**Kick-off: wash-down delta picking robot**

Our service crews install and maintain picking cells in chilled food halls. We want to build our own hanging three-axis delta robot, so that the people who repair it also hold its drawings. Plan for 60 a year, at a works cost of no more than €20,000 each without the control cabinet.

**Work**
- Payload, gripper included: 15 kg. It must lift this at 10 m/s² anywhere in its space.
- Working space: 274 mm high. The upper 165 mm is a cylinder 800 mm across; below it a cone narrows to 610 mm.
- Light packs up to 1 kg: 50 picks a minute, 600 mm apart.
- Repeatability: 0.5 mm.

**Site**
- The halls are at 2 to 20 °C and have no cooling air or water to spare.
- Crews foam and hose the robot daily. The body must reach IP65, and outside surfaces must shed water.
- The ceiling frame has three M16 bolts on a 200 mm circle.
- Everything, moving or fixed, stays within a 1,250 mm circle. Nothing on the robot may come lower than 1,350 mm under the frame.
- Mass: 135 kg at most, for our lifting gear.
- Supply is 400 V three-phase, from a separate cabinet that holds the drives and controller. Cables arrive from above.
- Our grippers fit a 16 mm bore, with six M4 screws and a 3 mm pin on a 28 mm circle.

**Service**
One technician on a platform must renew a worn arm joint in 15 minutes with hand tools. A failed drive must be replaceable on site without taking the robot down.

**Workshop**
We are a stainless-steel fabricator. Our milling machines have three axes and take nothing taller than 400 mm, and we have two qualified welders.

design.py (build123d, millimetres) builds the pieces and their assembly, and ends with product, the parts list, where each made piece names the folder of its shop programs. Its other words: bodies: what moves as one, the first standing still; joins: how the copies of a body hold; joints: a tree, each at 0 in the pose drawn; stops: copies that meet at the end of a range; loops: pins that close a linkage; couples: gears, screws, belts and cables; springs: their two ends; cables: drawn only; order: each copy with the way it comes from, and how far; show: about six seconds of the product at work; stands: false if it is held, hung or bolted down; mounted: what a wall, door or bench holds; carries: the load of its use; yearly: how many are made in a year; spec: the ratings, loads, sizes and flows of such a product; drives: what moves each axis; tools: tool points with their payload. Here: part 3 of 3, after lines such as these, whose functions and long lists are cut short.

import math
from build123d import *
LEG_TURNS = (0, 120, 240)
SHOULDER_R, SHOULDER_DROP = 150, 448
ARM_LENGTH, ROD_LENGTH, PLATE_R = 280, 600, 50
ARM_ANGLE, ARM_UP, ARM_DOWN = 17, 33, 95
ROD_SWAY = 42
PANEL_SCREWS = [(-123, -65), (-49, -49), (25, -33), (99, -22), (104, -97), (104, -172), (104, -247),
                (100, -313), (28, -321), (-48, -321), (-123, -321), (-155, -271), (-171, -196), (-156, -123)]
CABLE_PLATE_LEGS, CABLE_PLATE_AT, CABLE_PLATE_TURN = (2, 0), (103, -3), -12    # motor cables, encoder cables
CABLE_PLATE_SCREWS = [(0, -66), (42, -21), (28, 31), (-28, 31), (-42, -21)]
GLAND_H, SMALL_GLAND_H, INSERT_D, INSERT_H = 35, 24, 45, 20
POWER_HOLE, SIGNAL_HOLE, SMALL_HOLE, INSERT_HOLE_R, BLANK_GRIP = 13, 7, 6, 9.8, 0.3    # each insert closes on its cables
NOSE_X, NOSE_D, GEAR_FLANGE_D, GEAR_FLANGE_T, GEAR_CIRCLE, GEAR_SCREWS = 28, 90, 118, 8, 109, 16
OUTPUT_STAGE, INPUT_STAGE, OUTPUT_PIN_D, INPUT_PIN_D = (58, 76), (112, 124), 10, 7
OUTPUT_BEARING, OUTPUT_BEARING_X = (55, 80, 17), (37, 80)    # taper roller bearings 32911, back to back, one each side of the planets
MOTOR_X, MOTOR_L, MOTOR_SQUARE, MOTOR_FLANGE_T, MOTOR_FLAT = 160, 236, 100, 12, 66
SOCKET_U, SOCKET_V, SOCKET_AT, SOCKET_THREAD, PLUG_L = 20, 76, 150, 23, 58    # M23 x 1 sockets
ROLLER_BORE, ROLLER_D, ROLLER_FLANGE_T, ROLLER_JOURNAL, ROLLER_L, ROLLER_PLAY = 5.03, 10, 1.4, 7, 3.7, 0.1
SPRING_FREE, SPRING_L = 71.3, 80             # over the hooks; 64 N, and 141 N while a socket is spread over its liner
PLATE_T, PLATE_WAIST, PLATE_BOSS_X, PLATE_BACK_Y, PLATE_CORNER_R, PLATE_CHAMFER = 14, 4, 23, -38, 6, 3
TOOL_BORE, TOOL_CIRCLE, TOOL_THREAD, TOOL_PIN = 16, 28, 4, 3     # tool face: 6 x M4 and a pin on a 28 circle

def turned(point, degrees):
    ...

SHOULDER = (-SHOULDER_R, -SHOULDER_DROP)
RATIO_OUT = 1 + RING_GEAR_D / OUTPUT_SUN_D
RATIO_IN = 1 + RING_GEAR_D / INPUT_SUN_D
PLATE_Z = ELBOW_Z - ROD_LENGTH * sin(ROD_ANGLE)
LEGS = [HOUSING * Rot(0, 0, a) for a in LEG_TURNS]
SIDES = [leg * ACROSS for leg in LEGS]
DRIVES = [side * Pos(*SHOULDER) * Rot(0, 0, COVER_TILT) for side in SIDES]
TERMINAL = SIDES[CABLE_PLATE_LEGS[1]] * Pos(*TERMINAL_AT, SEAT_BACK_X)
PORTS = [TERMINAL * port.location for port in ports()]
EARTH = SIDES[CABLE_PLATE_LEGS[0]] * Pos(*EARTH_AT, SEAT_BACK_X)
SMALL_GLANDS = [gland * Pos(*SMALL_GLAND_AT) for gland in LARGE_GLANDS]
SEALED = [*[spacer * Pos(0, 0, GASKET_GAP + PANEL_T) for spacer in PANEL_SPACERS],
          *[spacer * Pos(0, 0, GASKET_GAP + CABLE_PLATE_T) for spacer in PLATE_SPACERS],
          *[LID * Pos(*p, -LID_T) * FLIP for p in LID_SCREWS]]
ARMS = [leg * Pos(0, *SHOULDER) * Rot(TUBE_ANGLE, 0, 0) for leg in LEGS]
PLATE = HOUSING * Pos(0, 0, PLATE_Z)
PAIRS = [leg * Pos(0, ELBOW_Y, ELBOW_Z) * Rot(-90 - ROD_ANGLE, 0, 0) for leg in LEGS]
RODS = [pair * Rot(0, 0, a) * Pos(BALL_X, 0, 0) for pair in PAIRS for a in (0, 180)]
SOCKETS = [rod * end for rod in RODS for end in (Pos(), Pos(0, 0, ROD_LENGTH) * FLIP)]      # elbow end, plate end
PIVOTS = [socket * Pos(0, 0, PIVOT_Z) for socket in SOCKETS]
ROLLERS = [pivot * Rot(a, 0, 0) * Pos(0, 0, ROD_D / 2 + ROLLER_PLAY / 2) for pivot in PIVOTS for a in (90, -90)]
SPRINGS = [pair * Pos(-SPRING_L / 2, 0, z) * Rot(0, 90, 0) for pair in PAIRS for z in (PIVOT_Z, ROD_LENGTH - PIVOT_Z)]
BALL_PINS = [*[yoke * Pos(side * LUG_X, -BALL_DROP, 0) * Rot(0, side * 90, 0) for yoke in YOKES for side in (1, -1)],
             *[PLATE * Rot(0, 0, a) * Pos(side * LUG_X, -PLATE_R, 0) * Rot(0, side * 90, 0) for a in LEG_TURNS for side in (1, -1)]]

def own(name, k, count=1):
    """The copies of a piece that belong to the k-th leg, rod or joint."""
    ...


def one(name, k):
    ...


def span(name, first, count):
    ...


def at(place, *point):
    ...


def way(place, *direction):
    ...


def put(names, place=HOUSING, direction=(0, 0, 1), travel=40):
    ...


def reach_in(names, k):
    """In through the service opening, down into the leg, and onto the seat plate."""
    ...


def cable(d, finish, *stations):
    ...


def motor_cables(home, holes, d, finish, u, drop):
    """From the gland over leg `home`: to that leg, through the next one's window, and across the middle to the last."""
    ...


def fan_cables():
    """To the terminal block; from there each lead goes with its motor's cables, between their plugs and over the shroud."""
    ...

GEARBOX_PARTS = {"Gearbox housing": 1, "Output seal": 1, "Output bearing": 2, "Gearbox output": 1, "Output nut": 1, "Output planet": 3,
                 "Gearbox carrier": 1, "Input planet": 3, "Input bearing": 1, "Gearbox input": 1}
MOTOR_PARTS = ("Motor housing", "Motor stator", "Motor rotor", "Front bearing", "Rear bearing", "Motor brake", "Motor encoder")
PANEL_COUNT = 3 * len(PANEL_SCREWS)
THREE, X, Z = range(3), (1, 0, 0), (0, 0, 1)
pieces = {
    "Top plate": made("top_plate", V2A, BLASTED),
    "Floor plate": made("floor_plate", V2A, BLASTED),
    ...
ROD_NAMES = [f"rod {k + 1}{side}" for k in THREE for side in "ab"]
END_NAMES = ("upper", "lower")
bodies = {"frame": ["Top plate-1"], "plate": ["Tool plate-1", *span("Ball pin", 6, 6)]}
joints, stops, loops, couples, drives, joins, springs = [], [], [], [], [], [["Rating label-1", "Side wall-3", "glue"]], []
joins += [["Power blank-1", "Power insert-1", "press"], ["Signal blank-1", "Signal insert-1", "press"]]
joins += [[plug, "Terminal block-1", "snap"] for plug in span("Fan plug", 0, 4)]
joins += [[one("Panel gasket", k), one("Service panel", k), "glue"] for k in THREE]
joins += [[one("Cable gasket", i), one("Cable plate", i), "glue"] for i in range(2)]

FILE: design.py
spacers = {**{one("Service panel", k): own("Gasket spacer", k, len(PANEL_SCREWS)) for k in THREE},
           **{one("Cable plate", i): span("Gasket spacer", PANEL_COUNT + i * len(CABLE_PLATE_SCREWS), len(CABLE_PLATE_SCREWS)) for i in range(2)}}
joins += [[spacer, plate, "glue"] for plate, rings in spacers.items() for spacer in rings]

for k, leg in enumerate(LEGS):
    n, axis = k + 1, {"at": at(leg, OUTPUT_BEARING_X[0] + OUTPUT_BEARING[2] / 2, *SHOULDER), "axis": way(leg, *X)}
    wall, seat, strip = one("Side wall", k), one("Seat plate", k), one("Leg strip", k)
    bodies[f"arm {n}"] = [one("Arm hub", k), one("Arm tube", k), one("Arm yoke", k), one("Vent plug", k), one("Index pin", k),
                          one("Gearbox output", k), one("Output nut", k), *own("Output planet", k, 3), *own("Arm screw", k, 7), *own("Ball pin", k, 2)]
    bodies[f"carrier {n}"] = [one("Gearbox carrier", k), *own("Input planet", k, 3)]
    bodies[f"rotor {n}"] = [one("Motor rotor", k), one("Gearbox input", k), one("Collet screw", k)]
    joints += [{"name": f"shoulder {n}", "type": "hinge", "on": "frame", "moves": f"arm {n}", **axis,
                "range": [-ARM_UP - ARM_ANGLE, ARM_DOWN - ARM_ANGLE]},
               {"name": f"carrier {n}", "type": "hinge", "on": "frame", "moves": f"carrier {n}", **axis,
                "at": at(leg, INPUT_STAGE[0] - 2, *SHOULDER)},
               {"name": f"rotor {n}", "type": "hinge", "on": "frame", "moves": f"rotor {n}", **axis, "at": at(leg, MOTOR_X + 8, *SHOULDER)}]
    # Homing needs no tool: the arm creeps onto its pad at a tenth of rated torque, and takes the angle that was measured there at the works
    stops.append({"joint": f"shoulder {n}", "at": -ARM_UP - ARM_ANGLE, "between": [one("Arm tube", k), one("Impact pad", k)]})
    couples += [{"follows": f"carrier {n}", "drive": f"shoulder {n}", "ratio": RATIO_OUT,
                 "between": [one("Gearbox carrier", k), one("Output planet", 3 * k)], "unit": True},
                {"follows": f"rotor {n}", "drive": f"carrier {n}", "ratio": RATIO_IN,
                 "between": [one("Gearbox input", k), one("Input planet", 3 * k)], "unit": True}]
    # Rated: 5.2 Nm x 21 x 0.94, less an eighth for the sealed body. Peak: the drive's current limit, 7.6 Nm x 21 x 0.94. Speed: 6000 rpm / 21
    drives.append({"joint": f"shoulder {n}", "by": [one("Motor stator", k), one("Motor rotor", k)], "rated": 90, "peak": 150,
                   "speed": 1700, "brake": True})
    # TIG welds, ground flush
    joins += [[a, b, "weld"] for a, b in (
        (seat, "Floor plate-1"), (strip, seat), (strip, "Floor plate-1"), (wall, strip), (wall, "Floor plate-1"),
        (wall, one("Seat plate", (k + 1) % 3)),
        ("Top plate-1", wall), ("Top plate-1", seat), ("Top plate-1", strip), (one("Impact pad", k), "Floor plate-1"),
        (one("Mounting boss", k), "Top plate-1"), (one("Mounting boss", k), seat),
        *[(guide, one("Cover end", k)) for guide in own("Cover guide", k, 4)], (one("Fan plate", k), one("Air shroud", k)),
        (one("Cover end", k), one("Motor cover", k)), (one("Cover rim", k), one("Motor cover", k)),
        (one("Arm hub", k), one("Arm tube", k)), (one("Arm yoke", k), one("Arm tube", k)), (one("Vent plug", k), one("Arm hub", k)))]
    joins.append([one("Index pin", k), one("Gearbox output", k), "press"])    # m6 in H7, a transition fit, and shut in by the hub
    joins.append([one("Gearbox input", k), one("Motor rotor", k), "clamp"])
    joins += [[one("Cable holder", k), one("Air duct", k), "snap"], *[[clip, one("Fan plate", k), "snap"] for clip in own("Fan clip", k, 4)]]

for j, (rod, name) in enumerate(zip(RODS, ROD_NAMES)):
    k = j // 2
    bodies[name] = [one("Rod tube", j), *own("Socket end", j, 2), *own("Liner", j, 2), *own("Rod bolt", j, 2),
                    *own("Roller", j, 4), *own("Roller washer", j, 4), *own("Roller screw", j, 4)]
    ball = {"type": "ball", "axis": way(rod, *X), "range": {"tilt": [-ROD_SWAY, ROD_SWAY], "lean": [-ROD_SWAY, ROD_SWAY], "turn": [-90, 90]}}
    joints.append({"name": f"elbow {name[4:]}", "on": f"arm {k + 1}", "moves": name, "at": at(rod, 0, 0, 0), **ball})
    if j == 0:
        joints.append({"name": "wrist", "on": name, "moves": "plate", "at": at(rod, 0, 0, ROD_LENGTH), **ball})
    else:
        loops.append({"type": "ball", "between": [name, "plate"], "at": at(rod, 0, 0, ROD_LENGTH), "axis": way(rod, *Z)})
    joins += [[end, one("Rod tube", j), "weld"] for end in own("Socket end", j, 2)]

for p, place in enumerate(SPRINGS):
    k, end = divmod(p, 2)
    name, a, b = f"{END_NAMES[end]} spring {k + 1}", 4 * k + end, 4 * k + 2 + end
    # The spring hooks into both brackets and pulls the two rods together. Its length never changes, so the three are one body
    bodies[name] = [one("Spring bracket", a), one("Spring bracket", b), one("Spring", p)]
    joints.append({"name": name, "type": "hinge", "on": ROD_NAMES[2 * k], "moves": name, "at": at(PIVOTS[a], 0, 0, 0), "axis": way(PAIRS[k], 0, 1, 0),
                   "range": [-ROD_SWAY, ROD_SWAY]})
    loops += [{"between": [name, ROD_NAMES[2 * k + 1]], "at": at(roller, 0, 0, ROLLER_L - 1), "axis": way(roller, *Z)}
              for roller in ROLLERS[2 * b:2 * b + 2]]
    springs.append({"copy": one("Spring", p), "from": [name, at(place, 0, 0, 0)], "to": [name, at(place, 0, 0, SPRING_L)]})

# The housing is welded in a jig. Its bosses are then skimmed, and from them the three seats are faced, bored and drilled in one clamping.
# Each motor is joined to its gearbox on the bench, and the two go in and come out as one while their duct is off.
# Cables are laid before the panels and covers go on.
order = [{"put": ["Floor plate-1"]}]
order += [put([one("Seat plate", k)], LEGS[k], X, 150) for k in THREE]
order += [put([one("Leg strip", k)], LEGS[k], X, 150) for k in THREE]
order += [put([one("Side wall", k)], LEGS[k], X, 60) for k in THREE]
order += [{"group": "roof", "steps": [{"put": ["Top plate-1"]}, put(span("Mounting boss", 0, 3), direction=(0, 0, -1))]}, put(["@roof"]),
          put(span("Impact pad", 0, 3), direction=(0, 0, -1))]
order += [{"group": "lid", "steps": [{"put": ["Centre lid-1"]}, put(["Lid seal-1"])]}, put(["@lid"], direction=(0, 0, -1)),
          put(span("Sealing washer", PANEL_COUNT + 10, 4), direction=(0, 0, -1)),
          put(span("Sealed screw", PANEL_COUNT + 10, 4), direction=(0, 0, -1))]
for k, drive in enumerate(DRIVES):
    back, above = (0, 0, -1), (0, 1, 0)
    order += [{"group": f"drive {k + 1}", "steps": [
                  {"put": [c for name, count in GEARBOX_PARTS.items() for c in own(name, k, count)]},
                  put([one(name, k) for name in MOTOR_PARTS], drive, Z, 50), put(own("Motor screw", k, 4), drive, Z, 260),
                  put([one("Collet screw", k)], drive, above, 70),
                  {"group": f"cooler {k + 1}", "steps": [{"put": [one("Air shroud", k)]}, put([one("Fan plate", k)], drive),
                                                         put([one("Fan", k)], drive), put(own("Fan clip", k, 4), drive)]},
                  put([f"@cooler {k + 1}"], drive, Z, 360), put(own("Shroud screw", k, 2), drive, above)]},
              put([f"@drive {k + 1}"], drive, Z, 170),
              {"group": f"ring {k + 1}", "steps": [{"put": [one("Seal ring", k)]}, put([one("Nose seal", k)], drive, back),
                                                   put([one("Face seal", k)], drive)]},
              put([f"@ring {k + 1}"], drive, back), put(own("Gearbox washer", k, GEAR_SCREWS), drive, back),
              {"put": own("Gearbox screw", k, GEAR_SCREWS), "path": [way(drive, 0, 0, -50), way(LEGS[k], 0, 0, -160)]},
              {"group": f"duct {k + 1}", "steps": [{"put": [one("Air duct", k)]}, put([one("Cable holder", k)], drive)]},
              reach_in([f"@duct {k + 1}"], k), put(own("Duct screw", k, 2), drive, Z, 140)]
order += [put(["Terminal block-1"], TERMINAL, Z, 140), put(span("Terminal screw", 0, 2), TERMINAL, Z, 140), put(["Earth bolt-1"], EARTH, (0, 0, -1))]
order += [put([one("Fan plug", i)], port, Z, 12) for i, port in enumerate(PORTS)]
order += [put([c], EARTH) for c in ("Earth nut-1", "Earth washer-1", "Earth lug-1", "Earth washer-2", "Lock washer-13", "Earth nut-2")]
for i, kind in enumerate(("Power", "Signal")):
    order += [{"group": f"entry {i + 1}", "steps": [
        {"put": [one("Cable plate", i)]}, put([one("Large gland ring", i), one("Small gland ring", i)]),
        put([one("Large gland", i), f"{kind} insert-1"]), put([one("Large lock nut", i)], direction=(0, 0, -1)),
        put([one("Small gland", i), one("Small insert", i)]), put([one("Small lock nut", i)], direction=(0, 0, -1)), put([f"{kind} blank-1"]),
        put([one("Cable gasket", i)], direction=(0, 0, -1)), put(spacers[one("Cable plate", i)], direction=(0, 0, -1))]},
        put([f"@entry {i + 1}"])]
order += [put(span("Sealing washer", PANEL_COUNT, 10)), put(span("Sealed screw", PANEL_COUNT, 10))]
for k, drive in enumerate(DRIVES):
    order += [put([one("Power plug", k), one("Encoder plug", k)], drive, (0, 0, -1), 15), put([one("Cover gasket", k)], drive, Z, 290),
              put(own("Lock washer", k, 4), drive), put(own("Tie rod", k, 4), drive),
              {"group": f"cover {k + 1}", "steps": [{"put": [one("Cover end", k)]}, put(own("Cover guide", k, 4), drive, (0, 0, -1)),
                                                    *[put([one(name, k)], drive, (0, 0, -1)) for name in ("Motor cover", "Cover rim")]]},
              put([f"@cover {k + 1}"], drive, Z, 340),
              put(span("Sealing washer", len(SEALED) + 4 * k, 4), drive), put(own("Cap nut", k, 4), drive)]
# An arm's welding jig takes the hub by its pilot and pin hole and the yoke by its lugs; the ball pins' seats are cut afterwards, from the same flange
for k, arm in enumerate(ARMS):
    order += [put([one("Index pin", k)], arm, (-1, 0, 0)),
              {"group": f"upper arm {k + 1}",
               "steps": [{"put": [one("Arm hub", k)]}, put([one("Arm tube", k)], arm, (0, -1, 0)), put([one("Arm yoke", k)], arm, (0, -1, 0)),
                         put([one("Vent plug", k)], arm, (0, 1, 0), 15),
                         *[put([one("Ball pin", i)], BALL_PINS[i]) for i in (2 * k, 2 * k + 1)],
                         *[put([one("Liner", 2 * j)], RODS[j], X, 12) for j in (2 * k, 2 * k + 1)]]},
              put([f"@upper arm {k + 1}"], arm, (-1, 0, 0), 20), put(own("Arm screw", k, 7), arm, (-1, 0, 0), 65)]
order += [{"group": "tool plate", "steps": [{"put": ["Tool plate-1"]}, *[put([one("Ball pin", i)], BALL_PINS[i], Z, 18) for i in range(6, 12)],
                                            *[put([one("Liner", 2 * j + 1)], rod, X, 12) for j, rod in enumerate(RODS)]]}]
# A rod's welding jig clamps both rings flat on two pegs in their liner seats, 600 apart, which clock them; rods are paired by length to 0.05
for j, name in enumerate(ROD_NAMES):
    steps = [{"put": [one("Rod tube", j)]}, *[put([one("Socket end", s)], SOCKETS[s], (0, 0, -1)) for s in (2 * j, 2 * j + 1)]]
    for s in (2 * j, 2 * j + 1):
        steps += [{"group": f"stirrup {s + 1}", "steps": [{"put": [one("Spring bracket", s)]},
                                                          *[put([one("Roller", r)], ROLLERS[r], (0, 0, -1), 8) for r in (2 * s, 2 * s + 1)]]},
                  put([f"@stirrup {s + 1}"], PIVOTS[s], (-1, 0, 0)), put([one("Rod bolt", s)], ROLLERS[2 * s])]
        steps += [put([one(piece, r)], ROLLERS[r], Z, 15) for r in (2 * s, 2 * s + 1) for piece in ("Roller washer", "Roller screw")]
    order += [{"group": name, "steps": steps}, put([f"@{name}"], RODS[j], X, 12)]
    if j == 0:
        order.append(put(["@tool plate"], RODS[j], (-1, 0, 0), 12))
order += [put([one("Spring", p)], PAIRS[p // 2], (0, -1, 0), 25) for p in range(6)]
for k, side in enumerate(SIDES):
    order += [{"group": f"panel {k + 1}", "steps": [{"put": [one("Service panel", k)]}, put([one("Panel gasket", k)], side, (0, 0, -1)),
                                                    put(spacers[one("Service panel", k)], side, (0, 0, -1))]},
              put([f"@panel {k + 1}"], side),
              put(own("Sealing washer", k, len(PANEL_SCREWS)), side), put(own("Sealed screw", k, len(PANEL_SCREWS)), side)]
order.append(put(["Rating label-1"], SIDES[2]))


def tool_at(x, y, z, seconds):
    """The three shoulder angles that bring the plate's centre to x, y and z from where it is drawn."""
    move = {}
    for k, a in enumerate(LEG_TURNS):
        side, out = turned((x, y), -a)
        reach, drop = PLATE_R - out - SHOULDER_R, -SHOULDER_DROP - PLATE_Z - z
        far = math.hypot(reach, drop)
        fold = math.acos((ARM_LENGTH ** 2 + far ** 2 + side ** 2 - ROD_LENGTH ** 2) / (2 * ARM_LENGTH * far))
        move[f"shoulder {k + 1}"] = round(math.degrees(math.atan2(drop, reach) - fold) - ARM_ANGLE, 2)
    return {"move": move, "seconds": seconds}


def fetch(x, y):
    return [tool_at(x, y, LIFT, 0.7), tool_at(x, y, 0, 0.3), tool_at(x, y, LIFT, 0.3)]


PICK, PLACE, PICK_AGAIN, PLACE_AGAIN, LIFT = (-290, -90), (290, 90), (40, -300), (-40, 300), 80

# Supply, from the cabinet through the glands:
#   400 V three-phase from three servo drives, 4.1 A rated each: one 4 x 1.5 + 2 x 2 x 0.75 mm2 cable to each motor's power plug.
#   Each drive's current limit allows 7.6 Nm of the motor's 18, which is 150 Nm at the arm and spares the liners.
#   The 9 Nm brake brings 189 Nm, under the gearbox's 225.
#   Each drive has its fuses in the cabinet and trips on overload or a hot winding; the cable's fourth core earths the motor.
#   24 V from each drive's brake output, 0.75 A to open and then 12 V, 4.5 W, to hold, and the winding sensor: the two pairs of the same cable.
#   10 V from each drive's encoder input, 0.1 A: one shielded cable to each motor's encoder plug.
#   24 V, 0.63 A, over a 2 A fuse in the cabinet: 3 x 0.75 mm2 to the terminal block, and from its sockets a three-core lead to each fan.
#   The third core joins the fans' open-collector stall alarms to an input of the controller, which stops the robot.
#   Protective earth: 6 mm2, green-yellow, to the earth bolt. The cell's stop button brakes the drives, then cuts their torque and drops the brakes.
# Each fan blows 50 m3/h through its shroud, over motor and gearbox, up the duct and through the seat plate into the body. The air sweeps the
# panels and the top, and comes back down the leg, outside the duct, and along the motor cover. These 1.74 m2 of wall shed 8 W/K.
# At rated torque and the 4.5 rad/s that nonstop picking averages, a drive loses 126 W: motor 92, gearbox 24, brake and fan 10.
#   The hardest pick has two drives at 90 Nm and the third at 33, 275 W: the air is 34 K over the room, a gearbox 48 K, a motor's case 60 K.
#   All three at 90 Nm give 380 W: 47, 61 and 73 K, which a room of 25 C allows. Beyond that the winding sensors trip the drives.
# Each cable is drawn from its gland inward
# Motor cables are orange and encoder cables green, as DESINA has them; their plugs are reached with the motor cover off.
cables = [*motor_cables(CABLE_PLATE_LEGS[0], (90, 270, 180), POWER_HOLE, "orange plastic", -SOCKET_U, 102),
          *motor_cables(CABLE_PLATE_LEGS[1], (270, 90, 180), SIGNAL_HOLE, "green plastic", SOCKET_U, 162), *fan_cables(),
          cable(SMALL_HOLE, "#b5c21f plastic", (SMALL_GLANDS[0], (0, 0, SMALL_GLAND_H - 2), (0, 0, -1)), (SMALL_GLANDS[0], (0, 0, -40), (0, 0, -1)),
                (EARTH, (0, 22, 9.8), (0, -1, 0)))]

product = {
    "name": "Wash-down delta picking robot",
    "yearly": 60,
    "pieces": pieces,
    "bodies": bodies,
    "joins": joins,
    "joints": joints,
    "stops": stops,
    "loops": loops,
    "couples": couples,
    "drives": drives,
    "tools": [{"on": "Tool plate-1", "at": at(PLATE, 0, 0, -PLATE_T / 2), "payload_kg": 15}],
    "springs": springs,
    "cables": cables,
    "order": order,
    "show": [tool_at(0, 0, LIFT, 0.5), *fetch(*PICK), *fetch(*PLACE), *fetch(*PICK_AGAIN), *fetch(*PLACE_AGAIN), tool_at(0, 0, 0, 0.6)],
    "stands": False,
    "mounted": span("Mounting boss", 0, 3),
    "carries": [{"on": ["Tool plate-1"], "newtons": 150}],
    "spec": {"grams": 110000, "volts": 400, "ip": 65, "mates": [["Mounting boss-1", "M16"], ["Tool plate-1", f"PCD {TOOL_CIRCLE}"]]},
}
